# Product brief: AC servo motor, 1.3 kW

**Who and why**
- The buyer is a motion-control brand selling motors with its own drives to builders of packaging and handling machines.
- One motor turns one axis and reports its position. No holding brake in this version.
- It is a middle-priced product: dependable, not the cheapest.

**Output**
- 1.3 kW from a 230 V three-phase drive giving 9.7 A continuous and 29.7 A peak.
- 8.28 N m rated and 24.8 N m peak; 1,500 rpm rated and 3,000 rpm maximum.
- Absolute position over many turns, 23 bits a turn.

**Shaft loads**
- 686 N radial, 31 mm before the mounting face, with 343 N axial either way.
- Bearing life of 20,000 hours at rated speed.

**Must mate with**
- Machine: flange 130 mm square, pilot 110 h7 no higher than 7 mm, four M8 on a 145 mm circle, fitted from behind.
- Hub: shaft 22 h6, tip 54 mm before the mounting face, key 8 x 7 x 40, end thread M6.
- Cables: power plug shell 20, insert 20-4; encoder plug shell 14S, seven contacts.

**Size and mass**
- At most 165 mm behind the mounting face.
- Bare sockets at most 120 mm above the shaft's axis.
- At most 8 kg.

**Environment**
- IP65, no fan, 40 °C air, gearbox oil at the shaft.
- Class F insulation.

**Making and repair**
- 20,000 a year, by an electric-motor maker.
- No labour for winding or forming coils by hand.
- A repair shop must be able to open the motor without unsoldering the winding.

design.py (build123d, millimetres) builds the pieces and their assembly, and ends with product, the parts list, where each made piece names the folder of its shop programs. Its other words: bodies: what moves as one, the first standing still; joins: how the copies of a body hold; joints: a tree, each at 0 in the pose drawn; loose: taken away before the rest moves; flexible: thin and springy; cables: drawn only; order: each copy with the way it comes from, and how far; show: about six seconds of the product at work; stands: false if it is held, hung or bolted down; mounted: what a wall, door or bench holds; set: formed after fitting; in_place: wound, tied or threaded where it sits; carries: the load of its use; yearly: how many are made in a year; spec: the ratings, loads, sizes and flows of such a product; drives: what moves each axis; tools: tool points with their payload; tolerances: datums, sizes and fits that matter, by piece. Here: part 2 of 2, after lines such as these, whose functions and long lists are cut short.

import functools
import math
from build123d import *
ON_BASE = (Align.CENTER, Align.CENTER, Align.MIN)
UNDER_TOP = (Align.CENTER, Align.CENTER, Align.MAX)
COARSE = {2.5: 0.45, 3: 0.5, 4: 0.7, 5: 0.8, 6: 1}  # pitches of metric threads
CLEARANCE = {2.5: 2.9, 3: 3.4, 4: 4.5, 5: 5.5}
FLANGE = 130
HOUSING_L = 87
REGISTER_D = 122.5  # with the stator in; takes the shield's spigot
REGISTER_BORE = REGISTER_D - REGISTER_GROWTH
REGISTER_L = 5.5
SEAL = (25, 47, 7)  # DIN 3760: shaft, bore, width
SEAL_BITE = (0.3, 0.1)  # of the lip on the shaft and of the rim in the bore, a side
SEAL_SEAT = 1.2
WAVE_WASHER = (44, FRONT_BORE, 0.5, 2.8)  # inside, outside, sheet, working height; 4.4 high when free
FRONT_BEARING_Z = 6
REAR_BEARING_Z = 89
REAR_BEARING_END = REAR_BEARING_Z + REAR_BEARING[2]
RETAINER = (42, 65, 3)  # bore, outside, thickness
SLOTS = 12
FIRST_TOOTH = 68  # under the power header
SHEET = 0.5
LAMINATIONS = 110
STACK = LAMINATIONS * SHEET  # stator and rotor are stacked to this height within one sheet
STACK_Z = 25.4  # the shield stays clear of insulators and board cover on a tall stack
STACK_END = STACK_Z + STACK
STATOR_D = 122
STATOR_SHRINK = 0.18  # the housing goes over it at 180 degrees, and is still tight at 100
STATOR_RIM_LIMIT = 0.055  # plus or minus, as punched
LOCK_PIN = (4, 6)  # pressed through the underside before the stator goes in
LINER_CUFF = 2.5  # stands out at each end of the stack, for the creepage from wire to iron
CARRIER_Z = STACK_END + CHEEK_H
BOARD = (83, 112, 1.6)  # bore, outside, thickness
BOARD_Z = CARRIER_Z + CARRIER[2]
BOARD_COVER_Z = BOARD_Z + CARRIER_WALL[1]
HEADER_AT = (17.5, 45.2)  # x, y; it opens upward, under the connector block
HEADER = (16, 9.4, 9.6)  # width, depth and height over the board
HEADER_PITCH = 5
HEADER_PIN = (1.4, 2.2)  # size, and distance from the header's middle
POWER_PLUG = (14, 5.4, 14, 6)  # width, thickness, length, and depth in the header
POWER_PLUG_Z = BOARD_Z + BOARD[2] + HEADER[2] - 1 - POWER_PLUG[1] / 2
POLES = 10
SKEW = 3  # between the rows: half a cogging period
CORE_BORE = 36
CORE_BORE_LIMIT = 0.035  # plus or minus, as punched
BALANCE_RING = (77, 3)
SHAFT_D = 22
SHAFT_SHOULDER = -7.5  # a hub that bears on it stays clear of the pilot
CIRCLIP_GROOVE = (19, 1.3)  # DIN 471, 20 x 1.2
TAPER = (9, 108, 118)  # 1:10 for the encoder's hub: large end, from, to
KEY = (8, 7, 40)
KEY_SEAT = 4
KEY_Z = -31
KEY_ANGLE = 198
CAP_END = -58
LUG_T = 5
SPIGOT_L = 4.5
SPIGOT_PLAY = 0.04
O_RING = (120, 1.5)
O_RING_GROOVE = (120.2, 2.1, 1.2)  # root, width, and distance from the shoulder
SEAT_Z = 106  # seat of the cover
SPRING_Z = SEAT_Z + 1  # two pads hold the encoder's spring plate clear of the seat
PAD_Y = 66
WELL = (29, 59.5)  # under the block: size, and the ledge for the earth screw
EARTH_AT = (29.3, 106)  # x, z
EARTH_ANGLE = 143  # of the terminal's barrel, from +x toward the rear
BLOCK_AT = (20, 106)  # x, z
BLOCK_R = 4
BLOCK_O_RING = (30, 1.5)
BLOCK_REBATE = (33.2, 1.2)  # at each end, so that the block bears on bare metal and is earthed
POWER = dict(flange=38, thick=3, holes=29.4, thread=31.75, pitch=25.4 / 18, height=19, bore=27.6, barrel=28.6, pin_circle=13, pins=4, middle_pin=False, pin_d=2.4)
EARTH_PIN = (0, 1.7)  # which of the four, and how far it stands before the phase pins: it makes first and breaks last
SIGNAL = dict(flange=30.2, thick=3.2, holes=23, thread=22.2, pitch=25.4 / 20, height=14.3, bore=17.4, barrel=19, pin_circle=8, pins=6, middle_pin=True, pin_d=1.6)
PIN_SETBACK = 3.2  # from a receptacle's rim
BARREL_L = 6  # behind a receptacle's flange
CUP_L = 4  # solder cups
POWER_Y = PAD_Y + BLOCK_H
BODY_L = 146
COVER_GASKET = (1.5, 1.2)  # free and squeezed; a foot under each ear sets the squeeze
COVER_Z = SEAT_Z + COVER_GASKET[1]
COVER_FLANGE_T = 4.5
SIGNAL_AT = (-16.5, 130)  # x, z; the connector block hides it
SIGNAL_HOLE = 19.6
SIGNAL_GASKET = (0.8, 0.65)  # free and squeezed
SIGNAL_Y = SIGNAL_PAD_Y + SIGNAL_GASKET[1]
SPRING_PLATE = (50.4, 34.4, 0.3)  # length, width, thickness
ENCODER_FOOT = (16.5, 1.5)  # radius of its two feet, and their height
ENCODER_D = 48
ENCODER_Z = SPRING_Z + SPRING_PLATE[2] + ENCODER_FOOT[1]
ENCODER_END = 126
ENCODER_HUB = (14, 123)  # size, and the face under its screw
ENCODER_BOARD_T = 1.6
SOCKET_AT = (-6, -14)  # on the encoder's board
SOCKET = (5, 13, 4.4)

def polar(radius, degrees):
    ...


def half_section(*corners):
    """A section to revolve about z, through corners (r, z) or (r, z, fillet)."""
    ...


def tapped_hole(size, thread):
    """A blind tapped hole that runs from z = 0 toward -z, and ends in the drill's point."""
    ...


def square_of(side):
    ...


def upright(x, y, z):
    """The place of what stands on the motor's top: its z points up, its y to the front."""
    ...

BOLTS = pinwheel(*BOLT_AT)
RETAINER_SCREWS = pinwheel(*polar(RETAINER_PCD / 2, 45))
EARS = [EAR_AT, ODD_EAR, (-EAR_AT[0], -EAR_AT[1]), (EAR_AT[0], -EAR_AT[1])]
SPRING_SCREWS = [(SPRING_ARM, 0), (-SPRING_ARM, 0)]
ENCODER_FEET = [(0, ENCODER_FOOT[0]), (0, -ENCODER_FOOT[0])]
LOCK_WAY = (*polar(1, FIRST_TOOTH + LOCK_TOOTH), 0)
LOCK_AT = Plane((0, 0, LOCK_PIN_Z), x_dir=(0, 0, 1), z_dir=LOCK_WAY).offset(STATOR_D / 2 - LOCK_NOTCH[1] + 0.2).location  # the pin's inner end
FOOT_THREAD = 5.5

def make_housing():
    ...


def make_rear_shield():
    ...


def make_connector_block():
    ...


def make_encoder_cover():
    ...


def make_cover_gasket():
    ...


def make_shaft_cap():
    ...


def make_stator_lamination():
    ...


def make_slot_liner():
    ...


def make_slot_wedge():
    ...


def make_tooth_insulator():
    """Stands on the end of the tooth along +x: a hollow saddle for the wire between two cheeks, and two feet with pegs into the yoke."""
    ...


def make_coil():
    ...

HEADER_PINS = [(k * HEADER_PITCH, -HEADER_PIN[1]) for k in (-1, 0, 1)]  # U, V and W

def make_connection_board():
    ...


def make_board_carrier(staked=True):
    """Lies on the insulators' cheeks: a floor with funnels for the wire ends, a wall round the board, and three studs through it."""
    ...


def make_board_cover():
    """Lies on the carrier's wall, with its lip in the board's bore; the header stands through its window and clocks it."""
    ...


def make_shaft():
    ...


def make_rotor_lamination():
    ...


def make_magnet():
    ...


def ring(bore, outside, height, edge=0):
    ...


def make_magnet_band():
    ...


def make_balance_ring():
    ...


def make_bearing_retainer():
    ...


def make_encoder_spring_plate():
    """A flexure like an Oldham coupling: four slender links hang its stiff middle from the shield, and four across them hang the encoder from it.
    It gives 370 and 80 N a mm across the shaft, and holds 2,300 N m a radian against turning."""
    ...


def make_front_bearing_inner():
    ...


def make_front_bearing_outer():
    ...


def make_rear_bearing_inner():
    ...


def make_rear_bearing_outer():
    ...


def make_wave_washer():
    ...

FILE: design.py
def make_oil_seal():
    """The closed side lies on z = 0; the open side, with the garter spring, faces out of the motor."""
    r, room, w = SEAL[0] / 2 - SEAL_BITE[0], (SEAL[1] - SEAL[0]) / 2 + sum(SEAL_BITE), SEAL[2]
    case = [(0.93, 0), (1, 0.1), (1, 0.9), (0.95, 1), (0.76, 1), (0.72, 0.95), (0.72, 0.28)]
    lip = [(0.3, 0.28), (0.25, 0.42), (0.3, 0.56), (0.3, 0.76), (0.36, 0.8), (0.36, 0.88), (0.3, 0.95), (0.23, 0.95), (0, 0.72), (0.205, 0.28), (0.22, 0)]
    with BuildPart() as seal:
        with BuildSketch(Plane.XZ):
            Polygon(*[(r + a * room, b * w) for a, b in case], *[(r + a * room, b * w) for a, b in lip], align=None)
            with Locations((r + 0.33 * room, 0.66 * w)):
                Circle(0.09 * w)
        revolve(axis=Axis.Z)
    return seal.part


def o_ring(bore, cord):
    with BuildPart() as part:
        Torus((bore + cord) / 2, cord / 2)
    return part.part


def make_circlip():
    inner, lug, back, gap = CIRCLIP_GROOVE[0] / 2, 4, 2.6, 3.6
    across = (gap + lug) / 2
    with BuildPart() as clip:
        with BuildSketch() as flat:
            with Locations((0, 0.2 * back)):
                Circle(inner + 0.8 * back)
            with Locations((-across, -0.6 * inner), (across, -0.6 * inner)):
                Rectangle(lug, inner + lug, align=(Align.CENTER, Align.MAX))
            Circle(inner + lug, mode=Mode.INTERSECT)
            Circle(inner, mode=Mode.SUBTRACT)
            Rectangle(gap, inner + 2 * lug, align=(Align.CENTER, Align.MAX), mode=Mode.SUBTRACT)
            fillet(flat.vertices(), 0.15 * back)
            with Locations(*[(side * across, -math.sqrt((inner + lug / 2) ** 2 - across**2)) for side in (1, -1)]):
                Circle(1, mode=Mode.SUBTRACT)
        extrude(amount=1.2)
    return clip.part


def make_key():
    with BuildPart() as key:
        with BuildSketch():
            SlotOverall(KEY[2], KEY[0])
        extrude(amount=KEY[1])
        chamfer(key.edges().group_by(Axis.Z)[0] + key.edges().group_by(Axis.Z)[-1], 0.3)
    return key.part


def make_encoder_body():
    with BuildPart() as body:
        length = ENCODER_END - ENCODER_Z
        revolve(half_section((ENCODER_HUB[0] / 2 + 0.05, 0), (ENCODER_D / 2, 0, 1), (ENCODER_D / 2, length), (ENCODER_HUB[0] / 2 + 0.05, length)), Axis.Z)
        with Locations(*ENCODER_FEET):
            Cylinder(3, ENCODER_FOOT[1], align=UNDER_TOP)
        with Locations(*[Location((x, y, -ENCODER_FOOT[1]), (180, 0, 0)) for x, y in ENCODER_FEET]):
            add(tapped_hole(2.5, FOOT_THREAD), mode=Mode.SUBTRACT)
    return body.part


def make_encoder_hub():
    """Stands on the shaft's taper from its large end; the screw draws it on."""
    length, seat, outside = ENCODER_HUB[1] - TAPER[1], TAPER[2] - TAPER[1] + 1, ENCODER_HUB[0] / 2
    with BuildPart() as hub:
        revolve(half_section((TAPER[0] / 2, 0), (outside, 0), (outside, length), (CLEARANCE[4] / 2, length), (CLEARANCE[4] / 2, seat), ((TAPER[0] - seat / 10) / 2, seat)), Axis.Z)
    return hub.part


def make_encoder_board():
    """The unit's own board, with its chips and a keyed socket that opens toward +x."""
    with BuildPart() as board:
        add(ring(10, ENCODER_D - 1, ENCODER_BOARD_T))
        with Locations((0, 0, ENCODER_BOARD_T)):
            for x, y, length, width in ((-3, 14, 9, 9), (-15, 2, 5, 6), (8, 11, 4, 5)):
                with Locations((x, y)):
                    Box(length, width, 1.2, align=ON_BASE)
            with Locations(SOCKET_AT):
                Box(*SOCKET, align=ON_BASE)
                with Locations((1 - SOCKET[0] / 2, 0, SOCKET[2] / 2)):
                    add(make_encoder_plug(), mode=Mode.SUBTRACT)
    return board.part


def make_encoder_plug():
    with BuildPart() as plug:
        Box(SOCKET[0] + 1, SOCKET[1] - 1.6, SOCKET[2] - 1.6, align=(Align.MIN, Align.CENTER, Align.CENTER))
        with Locations((0, 3, SOCKET[2] / 2 - 0.8)):
            Box(SOCKET[0] + 1, 1, 0.8, align=(Align.MIN, Align.CENTER, Align.CENTER))  # key
    return plug.part


def power_plug_body():
    """Its nose lies on z = 0, and its leads leave at the top; the key is at -y."""
    width, thick, length = POWER_PLUG[:3]
    with BuildPart() as body:
        with BuildSketch():
            RectangleRounded(width, thick, 1)
            with Locations((HEADER_PITCH / 2, -thick / 2)):
                Rectangle(1.2, 1)
        extrude(amount=length)
    return body.part


PLUG_IN_HEADER = upright(0, HEADER[1] / 2 - POWER_PLUG[3], POWER_PLUG_Z - BOARD_Z - BOARD[2])


def make_header_pin():
    """From the board's underside up into the header, and round a corner into the plug."""
    height = PLUG_IN_HEADER.position.Z
    with BuildPart() as pin:
        with Locations((0, 0, -BOARD[2])):
            Cylinder(HEADER_PIN[0] / 2, BOARD[2] + height + 1, align=ON_BASE)
        with Locations(upright(0, 0, height)):
            Cylinder(HEADER_PIN[0] / 2 - 0.1, POWER_PLUG[3], align=ON_BASE)
    return pin.part


def make_power_header():
    with BuildPart() as header:
        with BuildSketch():
            RectangleRounded(*HEADER[:2], 1.2)
        extrude(amount=HEADER[2])
        with Locations(PLUG_IN_HEADER):
            add(power_plug_body(), mode=Mode.SUBTRACT)
        with Locations(*HEADER_PINS):
            add(make_header_pin(), mode=Mode.SUBTRACT)
    return header.part


def make_power_plug():
    with BuildPart() as plug:
        add(power_plug_body())
        with GridLocations(HEADER_PITCH, 0, len(HEADER_PINS), 1):
            Cylinder(HEADER_PIN[0] / 2 - 0.1, POWER_PLUG[3], align=ON_BASE, mode=Mode.SUBTRACT)
    return plug.part


def pin_places(size):
    return [polar(size["pin_circle"] / 2, 90 + (k + 0.5) * 360 / size["pins"]) for k in range(size["pins"])] + [(0, 0)] * size["middle_pin"]


def receptacle_shell(size):
    """The flange's underside lies on z = 0; the key that clocks the plug is at -y."""
    top, crest, pitch = size["thick"] + size["height"], size["thread"] / 2, size["pitch"]
    root, start = crest - 0.55 * pitch, size["thick"] + 2 * pitch
    turns = int((top - start) / pitch - 1.3)
    ridges = [(r, start + (k + f) * pitch) for k in range(turns) for r, f in ((root, 0.1), (crest, 0.45), (crest, 0.55), (root, 0.9))]
    with BuildPart() as shell:
        with BuildSketch():
            RectangleRounded(size["flange"], size["flange"], (size["flange"] - size["holes"]) / 2)
            with Locations(*square_of(size["holes"])):
                Circle(CLEARANCE[3] / 2 - 0.1, mode=Mode.SUBTRACT)
        extrude(amount=size["thick"])
        revolve(half_section((0, -BARREL_L), (size["barrel"] / 2, -BARREL_L), (size["barrel"] / 2, 1), (crest, 1), (crest, start - 0.4), *ridges,
                             (root, top - 0.4), (root - 0.4, top), (size["bore"] / 2, top), (size["bore"] / 2, size["thick"]), (0, size["thick"])), Axis.Z)
        with Locations((0, 0, -BARREL_L)):
            Cylinder(size["barrel"] / 2 - 1.3, BARREL_L + size["thick"], align=ON_BASE, mode=Mode.SUBTRACT)
        with Locations((0, -size["bore"] / 2, size["thick"])):
            Box(size["bore"] / 14, size["bore"] / 14, size["height"] - 1.5, align=ON_BASE)
    return shell.part


def receptacle_insert(size):
    with BuildPart() as insert:
        with BuildSketch(Plane.XY.offset(-BARREL_L)):
            Circle(size["barrel"] / 2 - 1.3)
            with Locations(*pin_places(size)):
                Circle(size["pin_d"] / 2, mode=Mode.SUBTRACT)
        extrude(amount=BARREL_L + size["thick"])
    return insert.part


def receptacle_pin(size, longer=0):
    r, tip = size["pin_d"] / 2, size["thick"] + size["height"] - PIN_SETBACK + longer
    with BuildPart() as pin:
        revolve(half_section((0, tip), (r, tip, 0.9 * r), (r, -BARREL_L), (1.4 * r, -BARREL_L), (1.4 * r, -BARREL_L - CUP_L), (0, -BARREL_L - CUP_L)), Axis.Z)
    return pin.part


def make_signal_gasket():
    with BuildPart() as gasket:
        with BuildSketch():
            RectangleRounded(SIGNAL["flange"] - 0.4, SIGNAL["flange"] - 0.4, BLOCK_R)
            Circle(SIGNAL_HOLE / 2 + 0.4, mode=Mode.SUBTRACT)
            with Locations(*square_of(SIGNAL["holes"])):
                Circle(CLEARANCE[3] / 2 - 0.1, mode=Mode.SUBTRACT)
        extrude(amount=SIGNAL_GASKET[0])
    return gasket.part


def screw(size, length, head, height, key, crown):
    with BuildPart() as part:
        r, tip = size / 2, 0.12 * size
        revolve(half_section((0, -length), (r - tip, -length), (r, tip - length), (r, 0), (head / 2, 0), (head / 2, height, crown), (0, height)), Axis.Z)
        with BuildSketch(Plane.XY.offset(height)):
            RegularPolygon(key / 2, 6, major_radius=False)
        extrude(amount=-0.55 * height, mode=Mode.SUBTRACT)
    return part.part


def cap_screw(size, length):
    """ISO 4762"""
    head, key = {2.5: (4.5, 2), 3: (5.5, 2.5), 4: (7, 3), 5: (8.5, 4)}[size]
    return screw(size, length, head, size, key, size / 10)


def button_screw(size, length):
    """ISO 7380"""
    head, height, key = {2.5: (4.7, 1.3, 1.5), 3: (5.7, 1.65, 2), 4: (7.6, 2.2, 2.5)}[size]
    return screw(size, length, head, height, key, 0.85 * height)


def countersunk_screw(size, length):
    """ISO 10642; its top lies on z = 0."""
    r, head, tip = size / 2, 1.12 * size, 0.12 * size
    with BuildPart() as part:
        revolve(half_section((0, -length), (r - tip, -length), (r, tip - length), (r, r - head), (head, 0), (0, 0)), Axis.Z)
        with BuildSketch():
            RegularPolygon(size / 3, 6, major_radius=False)
        extrude(amount=-0.4 * size, mode=Mode.SUBTRACT)
    return part.part


def dowel_pin(size, length):
    """ISO 2338"""
    with BuildPart() as part:
        Cylinder(size / 2, length, align=ON_BASE)
        chamfer(part.edges().filter_by(GeomType.CIRCLE), size / 10)
    return part.part


SPRING_WASHERS = {3: (5.6, 1), 4: (7, 1.2)}  # DIN 7980: outside, thickness pressed flat
SAFETY_WASHER = (5.3, 9, 0.6)


def spring_washer(size):
    outside, thick = SPRING_WASHERS[size]
    with BuildPart() as washer:
        add(ring(size + 0.1, outside, thick))
        with Locations(Location((outside / 2, 0, thick / 2), (30, 0, 0))):
            Box(outside - size + 0.5, 0.25, 4 * thick, mode=Mode.SUBTRACT)
    return washer.part


TERMINAL_T = 0.8
TERMINAL_BARREL = (7, 4.8, 4)  # from the screw, length, size


def make_earth_terminal():
    start, length, size = TERMINAL_BARREL
    with BuildPart() as terminal:
        with BuildSketch():
            Circle(8.5 / 2)
            Rectangle(start + 0.6, 0.85 * size, align=(Align.MIN, Align.CENTER))
            Circle(4.3 / 2, mode=Mode.SUBTRACT)
        extrude(amount=TERMINAL_T)
        with BuildSketch(Plane.YZ.offset(start)):
            with Locations((0, size / 2)):
                Circle(size / 2)
                Circle(size / 2 - TERMINAL_T, mode=Mode.SUBTRACT)
        extrude(amount=length)
    return terminal.part


# Places

MOTOR = Plane((0, 0, FLANGE / 2), x_dir=(-1, 0, 0), z_dir=(0, 1, 0)).location
STATOR = MOTOR * Rot(Z=FIRST_TOOTH)
ROTOR = MOTOR * Rot(Z=KEY_ANGLE)
OVER = Rot(X=180)
TEETH = [STATOR * Rot(Z=k * 360 / SLOTS) for k in range(SLOTS)]
POWER_AT = MOTOR * upright(BLOCK_AT[0], POWER_Y, BLOCK_AT[1])
SIGNAL_PLACE = MOTOR * upright(SIGNAL_AT[0], SIGNAL_Y, SIGNAL_AT[1])
EARTH_PLACE = MOTOR * upright(EARTH_AT[0], WELL[1], EARTH_AT[1]) * Rot(Z=-EARTH_ANGLE)
HEADER_PLACE = MOTOR * Pos(*HEADER_AT, BOARD_Z + BOARD[2])
PHASE_PINS = [at for k, at in enumerate(pin_places(POWER)) if k != EARTH_PIN[0]]
MAGNET_PLACES = [ROTOR * Rot(Z=k * 360 / POLES + SKEW * (0.5 - row)) * Pos(Z=STACK_Z + row * STACK / 2) for row in (0, 1) for k in range(POLES)]
EAR_PLACES = [MOTOR * Pos(*at, COVER_Z + COVER_FLANGE_T) for at in EARS]
PLUG_AT = (SOCKET_AT[0] + 1 - SOCKET[0] / 2, SOCKET_AT[1], ENCODER_END + ENCODER_BOARD_T + SOCKET[2] / 2)

if __name__ == "__main__":
    stator_lamination, rotor_lamination = make_stator_lamination(), make_rotor_lamination()
    north_magnet, south_magnet = make_magnet(), make_magnet()
    liner, insulator, coil, balance_ring = make_slot_liner(), make_tooth_insulator(), make_coil(), make_balance_ring()
    wedge, header_pin, phase_pin, signal_pin = make_slot_wedge(), make_header_pin(), receptacle_pin(POWER), receptacle_pin(SIGNAL)
    washer_3, washer_4, washer_5 = spring_washer(3), spring_washer(4), ring(*SAFETY_WASHER)
    half = LAMINATIONS // 2
    assembly = Compound(children=[
        MOTOR * make_housing(),  # Housing-1
        *[STATOR * Pos(Z=STACK_Z + k * SHEET) * stator_lamination for k in range(LAMINATIONS)],  # Stator lamination
        *[tooth * Rot(Z=180 / SLOTS) * Pos(Z=STACK_Z - LINER_CUFF) * liner for tooth in TEETH],  # Slot liner
        *[tooth * end * insulator for end in (Pos(Z=STACK_Z) * OVER, Pos(Z=STACK_END)) for tooth in TEETH],  # Tooth insulator
        *[tooth * Pos(Z=STACK_Z + STACK / 2) * coil for tooth in TEETH],  # Coil
        *[tooth * Rot(Z=180 / SLOTS) * Pos(Z=STACK_Z - LINER_CUFF) * wedge for tooth in TEETH],  # Slot wedge
        STATOR * Pos(Z=CARRIER_Z) * make_board_carrier(),  # Board carrier-1
        STATOR * Pos(Z=BOARD_Z) * make_connection_board(),  # Connection board-1
        MOTOR * Pos(Z=BOARD_COVER_Z) * make_board_cover(),  # Board cover-1
        HEADER_PLACE * make_power_header(),  # Power header-1
        *[HEADER_PLACE * Pos(*at) * header_pin for at in HEADER_PINS],  # Header pin
        HEADER_PLACE * PLUG_IN_HEADER * make_power_plug(),  # Power plug-1
        MOTOR * LOCK_AT * dowel_pin(*LOCK_PIN),  # Stator pin-1
        ROTOR * make_shaft(),  # Shaft-1
        *[ROTOR * (Pos(Z=STACK_Z + k * SHEET) if k < half else Pos(Z=STACK_Z + (k + 1) * SHEET) * OVER) * rotor_lamination for k in range(LAMINATIONS)],  # Rotor lamination
        *[place * north_magnet for place in MAGNET_PLACES[0::2]],  # Magnet north
        *[place * south_magnet for place in MAGNET_PLACES[1::2]],  # Magnet south
        ROTOR * Pos(Z=STACK_Z) * make_magnet_band(),  # Magnet band-1
        *[ROTOR * Pos(Z=z) * balance_ring for z in (STACK_Z - BALANCE_RING[1], STACK_END)],  # Balance ring
        ROTOR * Plane((SHAFT_D / 2 - KEY_SEAT, 0, KEY_Z), x_dir=(0, 0, 1), z_dir=(1, 0, 0)).location * make_key(),  # Key-1
        ROTOR * Pos(Z=SHAFT_SHOULDER) * OVER * make_shaft_cap(),  # Shaft cap-1
        MOTOR * Pos(Z=SEAL_SEAT) * OVER * make_oil_seal(),  # Oil seal-1
        MOTOR * Pos(Z=FRONT_BEARING_Z - WAVE_WASHER[3]) * make_wave_washer(),  # Wave washer-1
        MOTOR * Pos(Z=FRONT_BEARING_Z) * make_front_bearing_inner(),  # Front bearing inner-1
        MOTOR * Pos(Z=FRONT_BEARING_Z) * make_front_bearing_outer(),  # Front bearing outer-1
        MOTOR * Pos(Z=REAR_BEARING_Z) * make_rear_bearing_inner(),  # Rear bearing inner-1
        MOTOR * Pos(Z=REAR_BEARING_Z) * make_rear_bearing_outer(),  # Rear bearing outer-1
        ROTOR * Pos(Z=REAR_BEARING_END) * make_circlip(),  # Circlip-1
        MOTOR * Pos(Z=REAR_BEARING_Z - RETAINER[2]) * make_bearing_retainer(),  # Bearing retainer-1
        *[MOTOR * Pos(*at, REAR_BEARING_Z - RETAINER[2]) * OVER * countersunk_screw(3, 10) for at in RETAINER_SCREWS],  # Retainer screw
        MOTOR * make_rear_shield(),  # Rear shield-1
        MOTOR * Pos(Z=HOUSING_L - O_RING_GROOVE[2] - O_RING_GROOVE[1] / 2) * o_ring(*O_RING),  # O-ring-1
        *[MOTOR * Pos(*at, HOUSING_L + LUG_T) * washer_5 for at in BOLTS],  # Safety washer M5
        *[MOTOR * Pos(*at, HOUSING_L + LUG_T + SAFETY_WASHER[2]) * cap_screw(5, 16) for at in BOLTS],  # Shield bolt
        EARTH_PLACE * make_earth_terminal(),  # Earth terminal-1
        *[place * washer_4 for place in (EARTH_PLACE * Pos(Z=TERMINAL_T), *EAR_PLACES)],  # Spring washer M4
        EARTH_PLACE * Pos(Z=TERMINAL_T + SPRING_WASHERS[4][1]) * button_screw(4, 8),  # Earth screw-1
        *[MOTOR * upright(BLOCK_AT[0], y, BLOCK_AT[1]) * o_ring(*BLOCK_O_RING) for y in (PAD_Y + BLOCK_REBATE[1] / 2, POWER_Y - BLOCK_REBATE[1] / 2)],  # Block O-ring
        MOTOR * upright(BLOCK_AT[0], PAD_Y, BLOCK_AT[1]) * make_connector_block(),  # Connector block-1
        POWER_AT * receptacle_shell(POWER),  # Power receptacle-1
        POWER_AT * receptacle_insert(POWER),  # Power insert-1
        *[POWER_AT * Pos(*at) * phase_pin for at in PHASE_PINS],  # Phase pin
        POWER_AT * Pos(*pin_places(POWER)[EARTH_PIN[0]]) * receptacle_pin(POWER, EARTH_PIN[1]),  # Earth pin-1
        *[POWER_AT * Pos(*at, POWER["thick"]) * washer_3 for at in square_of(POWER["holes"])],  # Spring washer M3
        *[POWER_AT * Pos(*at, POWER["thick"] + SPRING_WASHERS[3][1]) * cap_screw(3, 28) for at in square_of(POWER["holes"])],  # Power receptacle screw
        MOTOR * Pos(Z=SPRING_Z) * make_encoder_spring_plate(),  # Encoder spring plate-1
        MOTOR * Pos(Z=ENCODER_Z) * make_encoder_body(),  # Encoder body-1
        ROTOR * Pos(Z=TAPER[1]) * make_encoder_hub(),  # Encoder hub-1
        MOTOR * Pos(Z=ENCODER_END) * make_encoder_board(),  # Encoder board-1
        MOTOR * Pos(*PLUG_AT) * make_encoder_plug(),  # Encoder plug-1
        *[MOTOR * Pos(*at, SPRING_Z) * OVER * button_screw(2.5, 5) for at in ENCODER_FEET],  # Encoder foot screw
        *[MOTOR * Pos(*at, SPRING_Z + SPRING_PLATE[2]) * button_screw(3, 6) for at in SPRING_SCREWS],  # Spring plate screw
        ROTOR * Pos(Z=ENCODER_HUB[1]) * cap_screw(4, 12),  # Encoder hub screw-1
        MOTOR * Pos(Z=(SEAT_Z + COVER_Z - COVER_GASKET[0]) / 2) * make_cover_gasket(),  # Cover gasket-1
        MOTOR * make_encoder_cover(),  # Encoder cover-1
        *[place * Pos(Z=SPRING_WASHERS[4][1]) * cap_screw(4, 12) for place in EAR_PLACES],  # Cover screw
        SIGNAL_PLACE * Pos(Z=-sum(SIGNAL_GASKET) / 2) * make_signal_gasket(),  # Signal gasket-1
        SIGNAL_PLACE * receptacle_shell(SIGNAL),  # Signal receptacle-1
        SIGNAL_PLACE * receptacle_insert(SIGNAL),  # Signal insert-1
        *[SIGNAL_PLACE * Pos(*at) * signal_pin for at in pin_places(SIGNAL)],  # Signal pin
        *[SIGNAL_PLACE * Pos(*at, SIGNAL["thick"]) * button_screw(3, 8) for at in square_of(SIGNAL["holes"])],  # Signal receptacle screw
    ])

def copies(name, count, first=1):
    return [f"{name}-{k}" for k in range(first, first + count)]


def world(x, y, z):
    return [-x, z, y + FLANGE / 2]


def way(x, y, z):
    return [-x, z, y]


def lead(d, finish, *stops):
    """A cable through stops (point, direction) in motor coordinates."""
    return {"d": d, "finish": finish, "through": [["frame", world(*point), way(*heading)] for point, heading in stops]}


def power_lead(finish, start, heading, loop, pin):
    """From its start round a service loop in the well and the block, and up to a solder cup."""
    x, y = pin_places(POWER)[pin]
    points = [start, *loop, (BLOCK_AT[0] + x, POWER_Y - BARREL_L - CUP_L, BLOCK_AT[1] - y)]
    headings = [heading, *[tuple(Vector(b) - Vector(a)) for a, b in zip(points, points[2:])], (0, 1, 0)]
    return lead(LEAD_D, finish, *zip(points, headings))


def phase_lead(finish, contact, loop, pin):
    back = (HEADER_AT[0] + HEADER_PINS[contact][0], HEADER_AT[1] + HEADER[1] / 2 - POWER_PLUG[3] + POWER_PLUG[2], POWER_PLUG_Z)
    return power_lead(finish, back, (0, 1, 0), loop, pin)


def earth_lead(finish, loop):
    start, length, size = TERMINAL_BARREL
    x, z = polar(start + length, EARTH_ANGLE)
    return power_lead(finish, (EARTH_AT[0] + x, WELL[1] + size / 2, EARTH_AT[1] + z), (x, 0, z), loop, EARTH_PIN[0])


def put(names, side, travel=30):
    return {"put": [names] if isinstance(names, str) else names, "from": side, "travel": travel}


def female(size, start, end):
    return {"male": False, "d": size, "pitch": COARSE[size], "from": list(start), "to": list(end)}


LEAD_D = 2  # 2 mm2 in thin-wall ETFE, class F, 600 V
FRONT, REAR, TOP, LEFT = [0, -1, 0], [0, 1, 0], [0, 0, 1], [-1, 0, 0]
KEY_SIDE = way(*polar(1, KEY_ANGLE), 0)
STATOR_SHEETS, ROTOR_SHEETS = copies("Stator lamination", LAMINATIONS), copies("Rotor lamination", LAMINATIONS)
COILS, LINERS, WEDGES, INSULATORS = copies("Coil", SLOTS), copies("Slot liner", SLOTS), copies("Slot wedge", SLOTS), copies("Tooth insulator", 2 * SLOTS)
MAGNETS = [name for pair in zip(copies("Magnet north", POLES), copies("Magnet south", POLES)) for name in pair]  # by turns round each row
HEADER_CONTACTS = copies("Header pin", len(HEADER_PINS))
BLACK = "#303232 paint"
ENCODER = "absolute encoder 48 mm, 23 bit multi-turn, 5 V 0.15 A, RS-485, hub for a 9 mm taper"
MAGNET = "arc magnet N45UH, 27.5 x 21.5 x 4, magnetised through its thickness"
POWER_HEADER = "keyed right-angle board header, 3 ways, 5 pitch, 400 V, 20 A and 40 A peak, 155 degrees"
POWER_RECEPTACLE = "sealed receptacle MS3102, shell size 20, insert 20-4: 4 pins of 23 A, earth pin leading, 500 V, 1 1/4-18 thread, IP65 when mated"
SIGNAL_RECEPTACLE = "sealed receptacle MS3102, shell size 14S, 7 pins of 13 A, 200 V, 7/8-20 thread, IP65 when mated"

product = {
    "name": "AC servo motor, 130 mm flange, 1.3 kW",
    "yearly": 20000,
    "pieces": {
        # Machined faces, joint faces and the earth ledge are masked and stay bare, the mounting face among them.
        "Housing": {"folder": "housing", "material": "aluminium A356", "finish": BLACK},
        "Rear shield": {"folder": "rear_shield", "material": "aluminium A380", "finish": BLACK},
        "Encoder cover": {"folder": "encoder_cover", "material": "aluminium A380", "finish": BLACK},
        "Connector block": {"folder": "connector_block", "material": "aluminium A380", "finish": BLACK},
        "Stator lamination": {"folder": "stator_lamination", "material": "electrical steel M400-50A", "finish": "steel"},
        "Slot liner": {"folder": "slot_liner", "material": "PET", "finish": "white plastic"},  # a class F laminate of polyester film and fleece
        "Tooth insulator": {"folder": "tooth_insulator", "material": "PBT-GF30 V0", "finish": "#e6dcc0 plastic"},
        "Coil": {"folder": "coil", "material": "copper", "finish": "copper", "flexible": True},
        "Slot wedge": {"folder": "slot_wedge", "material": "PBT-GF30 V0", "finish": "#e6dcc0 plastic"},
        "Board carrier": {"folder": "board_carrier", "material": "PBT-GF30 V0", "finish": "#e6dcc0 plastic", "set": True},
        "Connection board": {"folder": "connection_board", "material": "FR4", "finish": "green"},
        "Board cover": {"folder": "board_cover", "material": "PBT-GF30 V0", "finish": "#e6dcc0 plastic"},
        "Shaft": {"folder": "shaft", "material": "steel C45", "finish": "bright steel"},
        "Rotor lamination": {"folder": "rotor_lamination", "material": "electrical steel M400-50A", "finish": "steel"},
        "Balance ring": {"folder": "balance_ring", "material": "brass C260", "finish": "brass"},
        "Bearing retainer": {"folder": "bearing_retainer", "material": "structural steel S355", "finish": "zinc steel"},
        "Encoder spring plate": {"folder": "encoder_spring_plate", "material": "stainless spring steel 301", "finish": "stainless steel"},
        "Cover gasket": {"folder": "cover_gasket", "material": "rubber NBR", "finish": "black rubber"},
        "Shaft cap": {"folder": "shaft_cap", "material": "LDPE", "finish": "#f7e23e plastic", "flexible": True},
        "Magnet north": {"bought": f"{MAGNET}, north pole outward", "material": "neodymium", "finish": "nickel", "grams": 14.2},
        "Magnet south": {"bought": f"{MAGNET}, south pole outward", "material": "neodymium", "finish": "nickel", "grams": 14.2},
        "Magnet band": {"bought": "glass-fibre banding tape with epoxy, class H, 0.3 thick", "material": "glass fibre", "finish": "#e3d9a8 plastic", "grams": 7.5},
        "Key": {"bought": "parallel key DIN6885 A 8 x 7 x 40, steel C45", "material": "steel C45", "finish": "bright steel", "grams": 16.8},
        "Oil seal": {"bought": "rotary shaft seal 25 x 47 x 7, type A, fkm", "material": "rubber FKM", "finish": "#5a3d33 rubber", "grams": 17},
        "Wave washer": {"bought": "gap-type wave spring for bearing 6205, clings in a bore of 52, 52 x 44 x 0.5, 120 N", "material": "spring steel", "finish": "bright steel", "grams": 2.4, "flexible": True},
        # Both bearings are ordered 2RZ C3: sealed on both sides, filled for life with motor grease for 150 degrees, and with the clearance that k5 seats need.
        "Front bearing inner": {"bought": "BEARING 6205"},
        "Front bearing outer": {"bought": "BEARING 6205"},
        "Rear bearing inner": {"bought": "BEARING 6204"},
        "Rear bearing outer": {"bought": "BEARING 6204"},
        "Circlip": {"bought": "shaft circlip DIN 471 20 x 1.2, groove 19 x 1.3", "material": "spring steel", "finish": "blackened spring steel", "grams": 1.3, "flexible": True},
        "O-ring": {"bought": "ORING 120x1.5", "material": "rubber NBR"},
        "Stator pin": {"bought": "ISO2338 4x6"},  # set in sealing compound
        # Tightening: M2.5 0.5, M3 0.8, M4 1.8 and M5 3.5 N m. Screws that have no lock washer are set in thread-locking compound.
        "Retainer screw": {"bought": "ISO10642 M3x10"},
        "Shield bolt": {"bought": "ISO4762 M5x16", "finish": "blackened steel"},
        "Earth screw": {"bought": "ISO7380 M4x8"},
        "Power receptacle screw": {"bought": "ISO4762 M3x28", "finish": "blackened steel"},
        "Signal receptacle screw": {"bought": "ISO7380 M3x8", "finish": "blackened steel"},  # low heads, which the plug's nut clears
        "Encoder foot screw": {"bought": "ISO7380 M2.5x5"},
        "Spring plate screw": {"bought": "ISO7380 M3x6"},
        "Encoder hub screw": {"bought": "ISO4762 M4x12"},
        "Cover screw": {"bought": "ISO4762 M4x12", "finish": "blackened steel"},
        "Spring washer M3": {"bought": "spring lock washer M3, DIN 7980, square section, 3.1 x 5.6 x 1", "material": "spring steel", "finish": "blackened steel", "grams": 0.1},
        "Spring washer M4": {"bought": "spring lock washer M4, DIN 7980, square section, 4.1 x 7 x 1.2", "material": "spring steel", "finish": "blackened steel", "grams": 0.2},
        "Safety washer M5": {"bought": "ribbed safety lock washer M5, 5.3 x 9 x 0.6", "material": "spring steel", "finish": "blackened steel", "grams": 0.2},
        "Earth terminal": {"bought": "crimp ring terminal M4, bare, 1.5-2.5 mm2", "material": "copper, tinned", "finish": "tin", "grams": 0.74},
        "Power header": {"bought": POWER_HEADER, "material": "PPS-GF40", "finish": "black plastic", "grams": 1.5},
        "Header pin": {"bought": POWER_HEADER, "material": "brass", "finish": "tin", "grams": 0.16},
        "Power plug": {"bought": "keyed plug with crimp contacts for 2 mm2, 3 ways, 5 pitch, 400 V, 20 A and 40 A peak, 155 degrees", "material": "PPS-GF40", "finish": "black plastic", "grams": 1.9},
        "Block O-ring": {"bought": "ORING 30x1.5", "material": "rubber NBR"},
        "Power receptacle": {"bought": POWER_RECEPTACLE, "material": "aluminium", "finish": "#232626 paint", "grams": 17},
        "Power insert": {"bought": POWER_RECEPTACLE, "material": "bakelite", "finish": "black plastic", "grams": 6.5},
        "Phase pin": {"bought": POWER_RECEPTACLE, "material": "brass", "finish": "silver", "grams": 1.2},
        "Earth pin": {"bought": POWER_RECEPTACLE, "material": "brass", "finish": "silver", "grams": 1.3},
        "Signal gasket": {"bought": "flange gasket for shell size 14S, 0.8 thick", "material": "rubber NBR", "finish": "black rubber", "grams": 0.5},
        "Signal receptacle": {"bought": SIGNAL_RECEPTACLE, "material": "aluminium", "finish": "#232626 paint", "grams": 11.5},
        "Signal insert": {"bought": SIGNAL_RECEPTACLE, "material": "PBT-GF30", "finish": "black plastic", "grams": 2.8},
        "Signal pin": {"bought": SIGNAL_RECEPTACLE, "material": "brass", "finish": "gold", "grams": 0.48},
        "Encoder body": {"bought": ENCODER, "material": "aluminium", "finish": "aluminium", "grams": 60,
                         "threads": [female(2.5, (x, y, -ENCODER_FOOT[1]), (x, y, FOOT_THREAD - ENCODER_FOOT[1])) for x, y in ENCODER_FEET]},
        "Encoder hub": {"bought": ENCODER, "material": "stainless steel 303", "finish": "stainless steel", "grams": 13},
        "Encoder board": {"bought": ENCODER, "material": "FR4", "finish": "green", "grams": 7},
        "Encoder plug": {"bought": "keyed plug, 8 ways, 1.25 pitch", "material": "PA6", "finish": "white plastic", "grams": 0.3},
    },
    "bodies": {
        "frame": ["Housing-1"],
        "rotor": ["Shaft-1", *ROTOR_SHEETS, *MAGNETS, "Magnet band-1", *copies("Balance ring", 2), "Key-1", "Front bearing inner-1", "Rear bearing inner-1",
                  "Circlip-1", "Encoder hub-1", "Encoder hub screw-1"],
        "cap": ["Shaft cap-1"],
    },
    "joins": [
        *[[a, b, "weld"] for a, b in zip(STATOR_SHEETS, STATOR_SHEETS[1:])],  # six seams along the grooves in the rim
        *[[sheet, "Housing-1", "press"] for sheet in STATOR_SHEETS],  # shrunk in, with the housing hot
        ["Stator pin-1", "Housing-1", "press"],
        ["Board carrier-1", "Connection board-1", "stake"],  # three studs, headed hot
        *[[name, "Connection board-1", "solder"] for name in [*HEADER_CONTACTS, *COILS]],  # the header by reflow, flush underneath; the wire ends from above
        # The finished stator is impregnated with class F resin, which bonds wedges, carrier and cover, and fills the room round the solder joints.
        *[[wedge, liner, "glue"] for wedge, liner in zip(WEDGES, LINERS)],
        *[["Board carrier-1", name, "glue"] for name in [*INSULATORS[SLOTS:], "Board cover-1"]],
        ["Power plug-1", "Power header-1", "press"],  # held by its contacts and a friction latch, and pulled by hand
        *[[name, "Shaft-1", "press"] for name in [*ROTOR_SHEETS, *copies("Balance ring", 2), "Key-1", "Front bearing inner-1", "Rear bearing inner-1"]],  # the core goes on hot, rings and bearings warm
        *[[name, ROTOR_SHEETS[(2 * (k // POLES) + 1) * LAMINATIONS // 4], "glue"] for k, name in enumerate(MAGNETS)],  # each is glued to all the sheets of its row
        *[["Magnet band-1", name, "tie"] for name in MAGNETS],  # tape wound on under tension and cured
        ["Oil seal-1", "Housing-1", "press"],
        ["Wave washer-1", "Housing-1", "press"],  # no interference: the split ring only clings by its own spring, and the bearing holds it on its seat
        ["Encoder plug-1", "Encoder board-1", "press"],  # held by its contacts and a friction latch, and pulled by hand
    ],
    "joints": [
        {"name": "shaft", "type": "hinge", "on": "frame", "moves": "rotor", "at": world(0, 0, 0), "axis": FRONT},
        {"name": "cap", "type": "slide", "on": "rotor", "moves": "cap", "at": world(0, 0, SHAFT_SHOULDER), "axis": FRONT, "range": [0, 70], "loose": True},
    ],
    # With 112 turns a phase and magnets at 90 degrees, 9.7 A give 8.6 N m and 29.7 A give 25; 3,000 rpm ask 205 V between the lines at most.
    "drives": [{"joint": "shaft", "by": ["Coil-1", "Magnet north-1"], "rated": 8.28, "peak": 24.8, "speed": 18000, "brake": False}],
    "tools": [{"on": "Shaft-1", "at": world(0, 0, KEY_Z), "payload_kg": 70}],
    # Power: the drive in its cabinet gives three phases from 230 V, 9.7 A and 29.7 A peak, to the power receptacle. It holds the fuses,
    #   trips on overload and cuts the phases for a stop.
    #   Leads U, V and W end in a plug in the header of the connection board, which joins the twelve coils in a star; the earth lead, on a pin
    #   of the same size that makes first, ends under its own screw in the shield, on which housing, block and cover bear with bare metal.
    #   Pins, clockwise on the mating face from the leading one: D earth, A U (red), B V (white), C W (black).
    #   All four are soldered to the receptacle on the bench. They are 60 to 90 long, so that it lies beside the block while plug and screw go in.
    # Encoder: the drive gives 5 V, 0.15 A and the 3.6 V of the backup cell to the signal receptacle; one screened lead of seven cores
    #   takes these and the data pair to the plug on the encoder's board. There is no brake or fan.
    "cables": [
        phase_lead("red plastic", 0, [(24.5, 70, 98.5), (31, 72, 106), (27, 67.5, 116.5), (17.5, 64, 114), (17.5, 65.5, 103)], 3),
        phase_lead("white plastic", 1, [(23.5, 66.5, 103.5), (25.5, 64, 113), (16, 55, 117.5), (9.5, 56.5, 107), (20, 64, 102.5)], 2),
        phase_lead("black plastic", 2, [(26.5, 65.5, 100), (31.5, 68, 106), (30.5, 66.5, 113), (22.5, 62, 118.5), (14.5, 66, 116.5)], 1),
        earth_lead("green plastic", [(8.5, 67, 111), (15, 73, 100), (26.5, 74.5, 109), (22, 68, 117.5), (12.5, 66, 110.5)]),
        lead(3, "grey plastic", ((PLUG_AT[0] + SOCKET[0] + 1, PLUG_AT[1], PLUG_AT[2]), (1, 0, 0)), ((14, 0, 134), (0, 1, 0.2)), ((0, 13, 135), (-1, 0.3, 0)),
             ((SIGNAL_AT[0], SIGNAL_Y - BARREL_L - CUP_L, SIGNAL_AT[1]), (0, 1, 0))),
    ],
    "order": [
        put("Housing-1", TOP),
        put("Stator pin-1", way(*LOCK_WAY), 12),
        {"group": "stator", "steps": [
            *[put(sheet, REAR, 5) for sheet in STATOR_SHEETS],
            put(LINERS, REAR, 65),
            put(INSULATORS[:SLOTS], FRONT, 10),
            put(INSULATORS[SLOTS:], REAR, 10),
            {"put": COILS, "in_place": "wound"},
            put(WEDGES, FRONT, 70),
            {"group": "board", "steps": [
                put("Connection board-1", REAR), put(["Power header-1", *HEADER_CONTACTS], REAR, 10), put("Board carrier-1", FRONT, 10)]},
            put("@board", REAR, 20),
            put("Board cover-1", REAR, 15)]},
        put("@stator", REAR, 80),
        put("Wave washer-1", REAR, 95),
        {"group": "rotor", "steps": [
            put("Shaft-1", TOP),
            put("Balance ring-2", FRONT, 145),
            *[put(sheet, FRONT, 140) for sheet in reversed(ROTOR_SHEETS)],
            put("Balance ring-1", FRONT, 85),
            *[put(name, way(*polar(1, KEY_ANGLE + k * 360 / POLES), 0), 10) for k, name in enumerate(MAGNETS)],
            {"put": ["Magnet band-1"], "in_place": "wound"},
            put(["Front bearing inner-1", "Front bearing outer-1"], FRONT, 80),
            {"group": "shield", "steps": [
                put("Rear shield-1", REAR),
                put(["Rear bearing inner-1", "Rear bearing outer-1"], FRONT),
                put("Bearing retainer-1", FRONT), put(copies("Retainer screw", 4), FRONT),
                put("O-ring-1", FRONT, 10)]},
            put("@shield", REAR, 45),  # pressed on by the inner ring, through the shield's throat
            put("Circlip-1", REAR, 20)]},
        put("@rotor", REAR, 155),
        put(copies("Safety washer M5", 4), REAR), put(copies("Shield bolt", 4), REAR),
        put("Oil seal-1", FRONT, 60),
        put("Block O-ring-1", TOP), put("Connector block-1", TOP), put("Block O-ring-2", TOP),
        put("Power plug-1", TOP, 45),
        put("Earth terminal-1", TOP), put("Spring washer M4-1", TOP), put("Earth screw-1", TOP, 40),
        put(["Power receptacle-1", "Power insert-1", *copies("Phase pin", len(PHASE_PINS)), "Earth pin-1"], TOP),
        put(copies("Spring washer M3", 4), TOP), put(copies("Power receptacle screw", 4), TOP, 40),
        {"group": "encoder", "steps": [
            put(["Encoder body-1", "Encoder hub-1", "Encoder board-1"], REAR),
            put("Encoder spring plate-1", FRONT), put(copies("Encoder foot screw", 2), FRONT)]},
        put("@encoder", REAR),
        put("Encoder hub screw-1", REAR), put(copies("Spring plate screw", 2), REAR),
        put("Encoder plug-1", LEFT, 10),
        put("Cover gasket-1", REAR),
        {"group": "cover", "steps": [
            put("Encoder cover-1", REAR), put("Signal gasket-1", TOP),
            put(["Signal receptacle-1", "Signal insert-1", *copies("Signal pin", SIGNAL["pins"] + 1)], TOP),
            put(copies("Signal receptacle screw", 4), TOP)]},
        put("@cover", REAR, 40),
        put(copies("Spring washer M4", 4, 2), REAR, 45), put(copies("Cover screw", 4), REAR, 45),
        put("Key-1", KEY_SIDE, 10),
        put("Shaft cap-1", FRONT, 55),
    ],
    "show": [
        {"move": {"cap": 70}, "seconds": 1},
        {"move": {"shaft": 90}, "seconds": 0.6},
        {"move": {"shaft": 180}, "seconds": 0.6},
        {"move": {"shaft": 1080}, "seconds": 2, "steady": True},
        {"move": {"shaft": 0}, "seconds": 1.8},
    ],
    "carries": [{"on": ["Shaft-1"], "newtons": 686}, {"on": ["Shaft-1"], "newtons": 343, "way": REAR}],
    "tolerances": {
        "Housing": {"features": [{"at": [REGISTER_BORE / 2, 0, HOUSING_L - REGISTER_L / 2], "size": "JS7", "position": 0.02},
                                 {"at": [STATOR_D / 2, 0, STACK_Z + STACK / 2], "size": "H6"}]},
        "Stator lamination": {"features": [{"at": [*polar((STATOR_D + STATOR_SHRINK) / 2, 180 / SLOTS), SHEET / 2], "size": [-STATOR_RIM_LIMIT, STATOR_RIM_LIMIT]}]},
        "Rotor lamination": {"features": [{"at": [-CORE_BORE / 2, 0, SHEET / 2], "size": [-CORE_BORE_LIMIT, CORE_BORE_LIMIT]}]},
        "Rear shield": {"features": [{"at": [(REGISTER_D - SPIGOT_PLAY) / 2, 0, HOUSING_L - SPIGOT_L + 0.8], "size": "js6"}]},
    },
    "stands": False,
    "mounted": ["Housing-1"],
    "spec": {"size": [FLANGE, BODY_L - CAP_END, None], "grams": 7000, "mates": [["Housing-1", "PCD 145"], ["Shaft-1", "M6"]],
             "volts": 230, "watts": 1300, "ip": 65, "loads": [{"joint": "shaft", "newton_metres": 24.8}]},
}
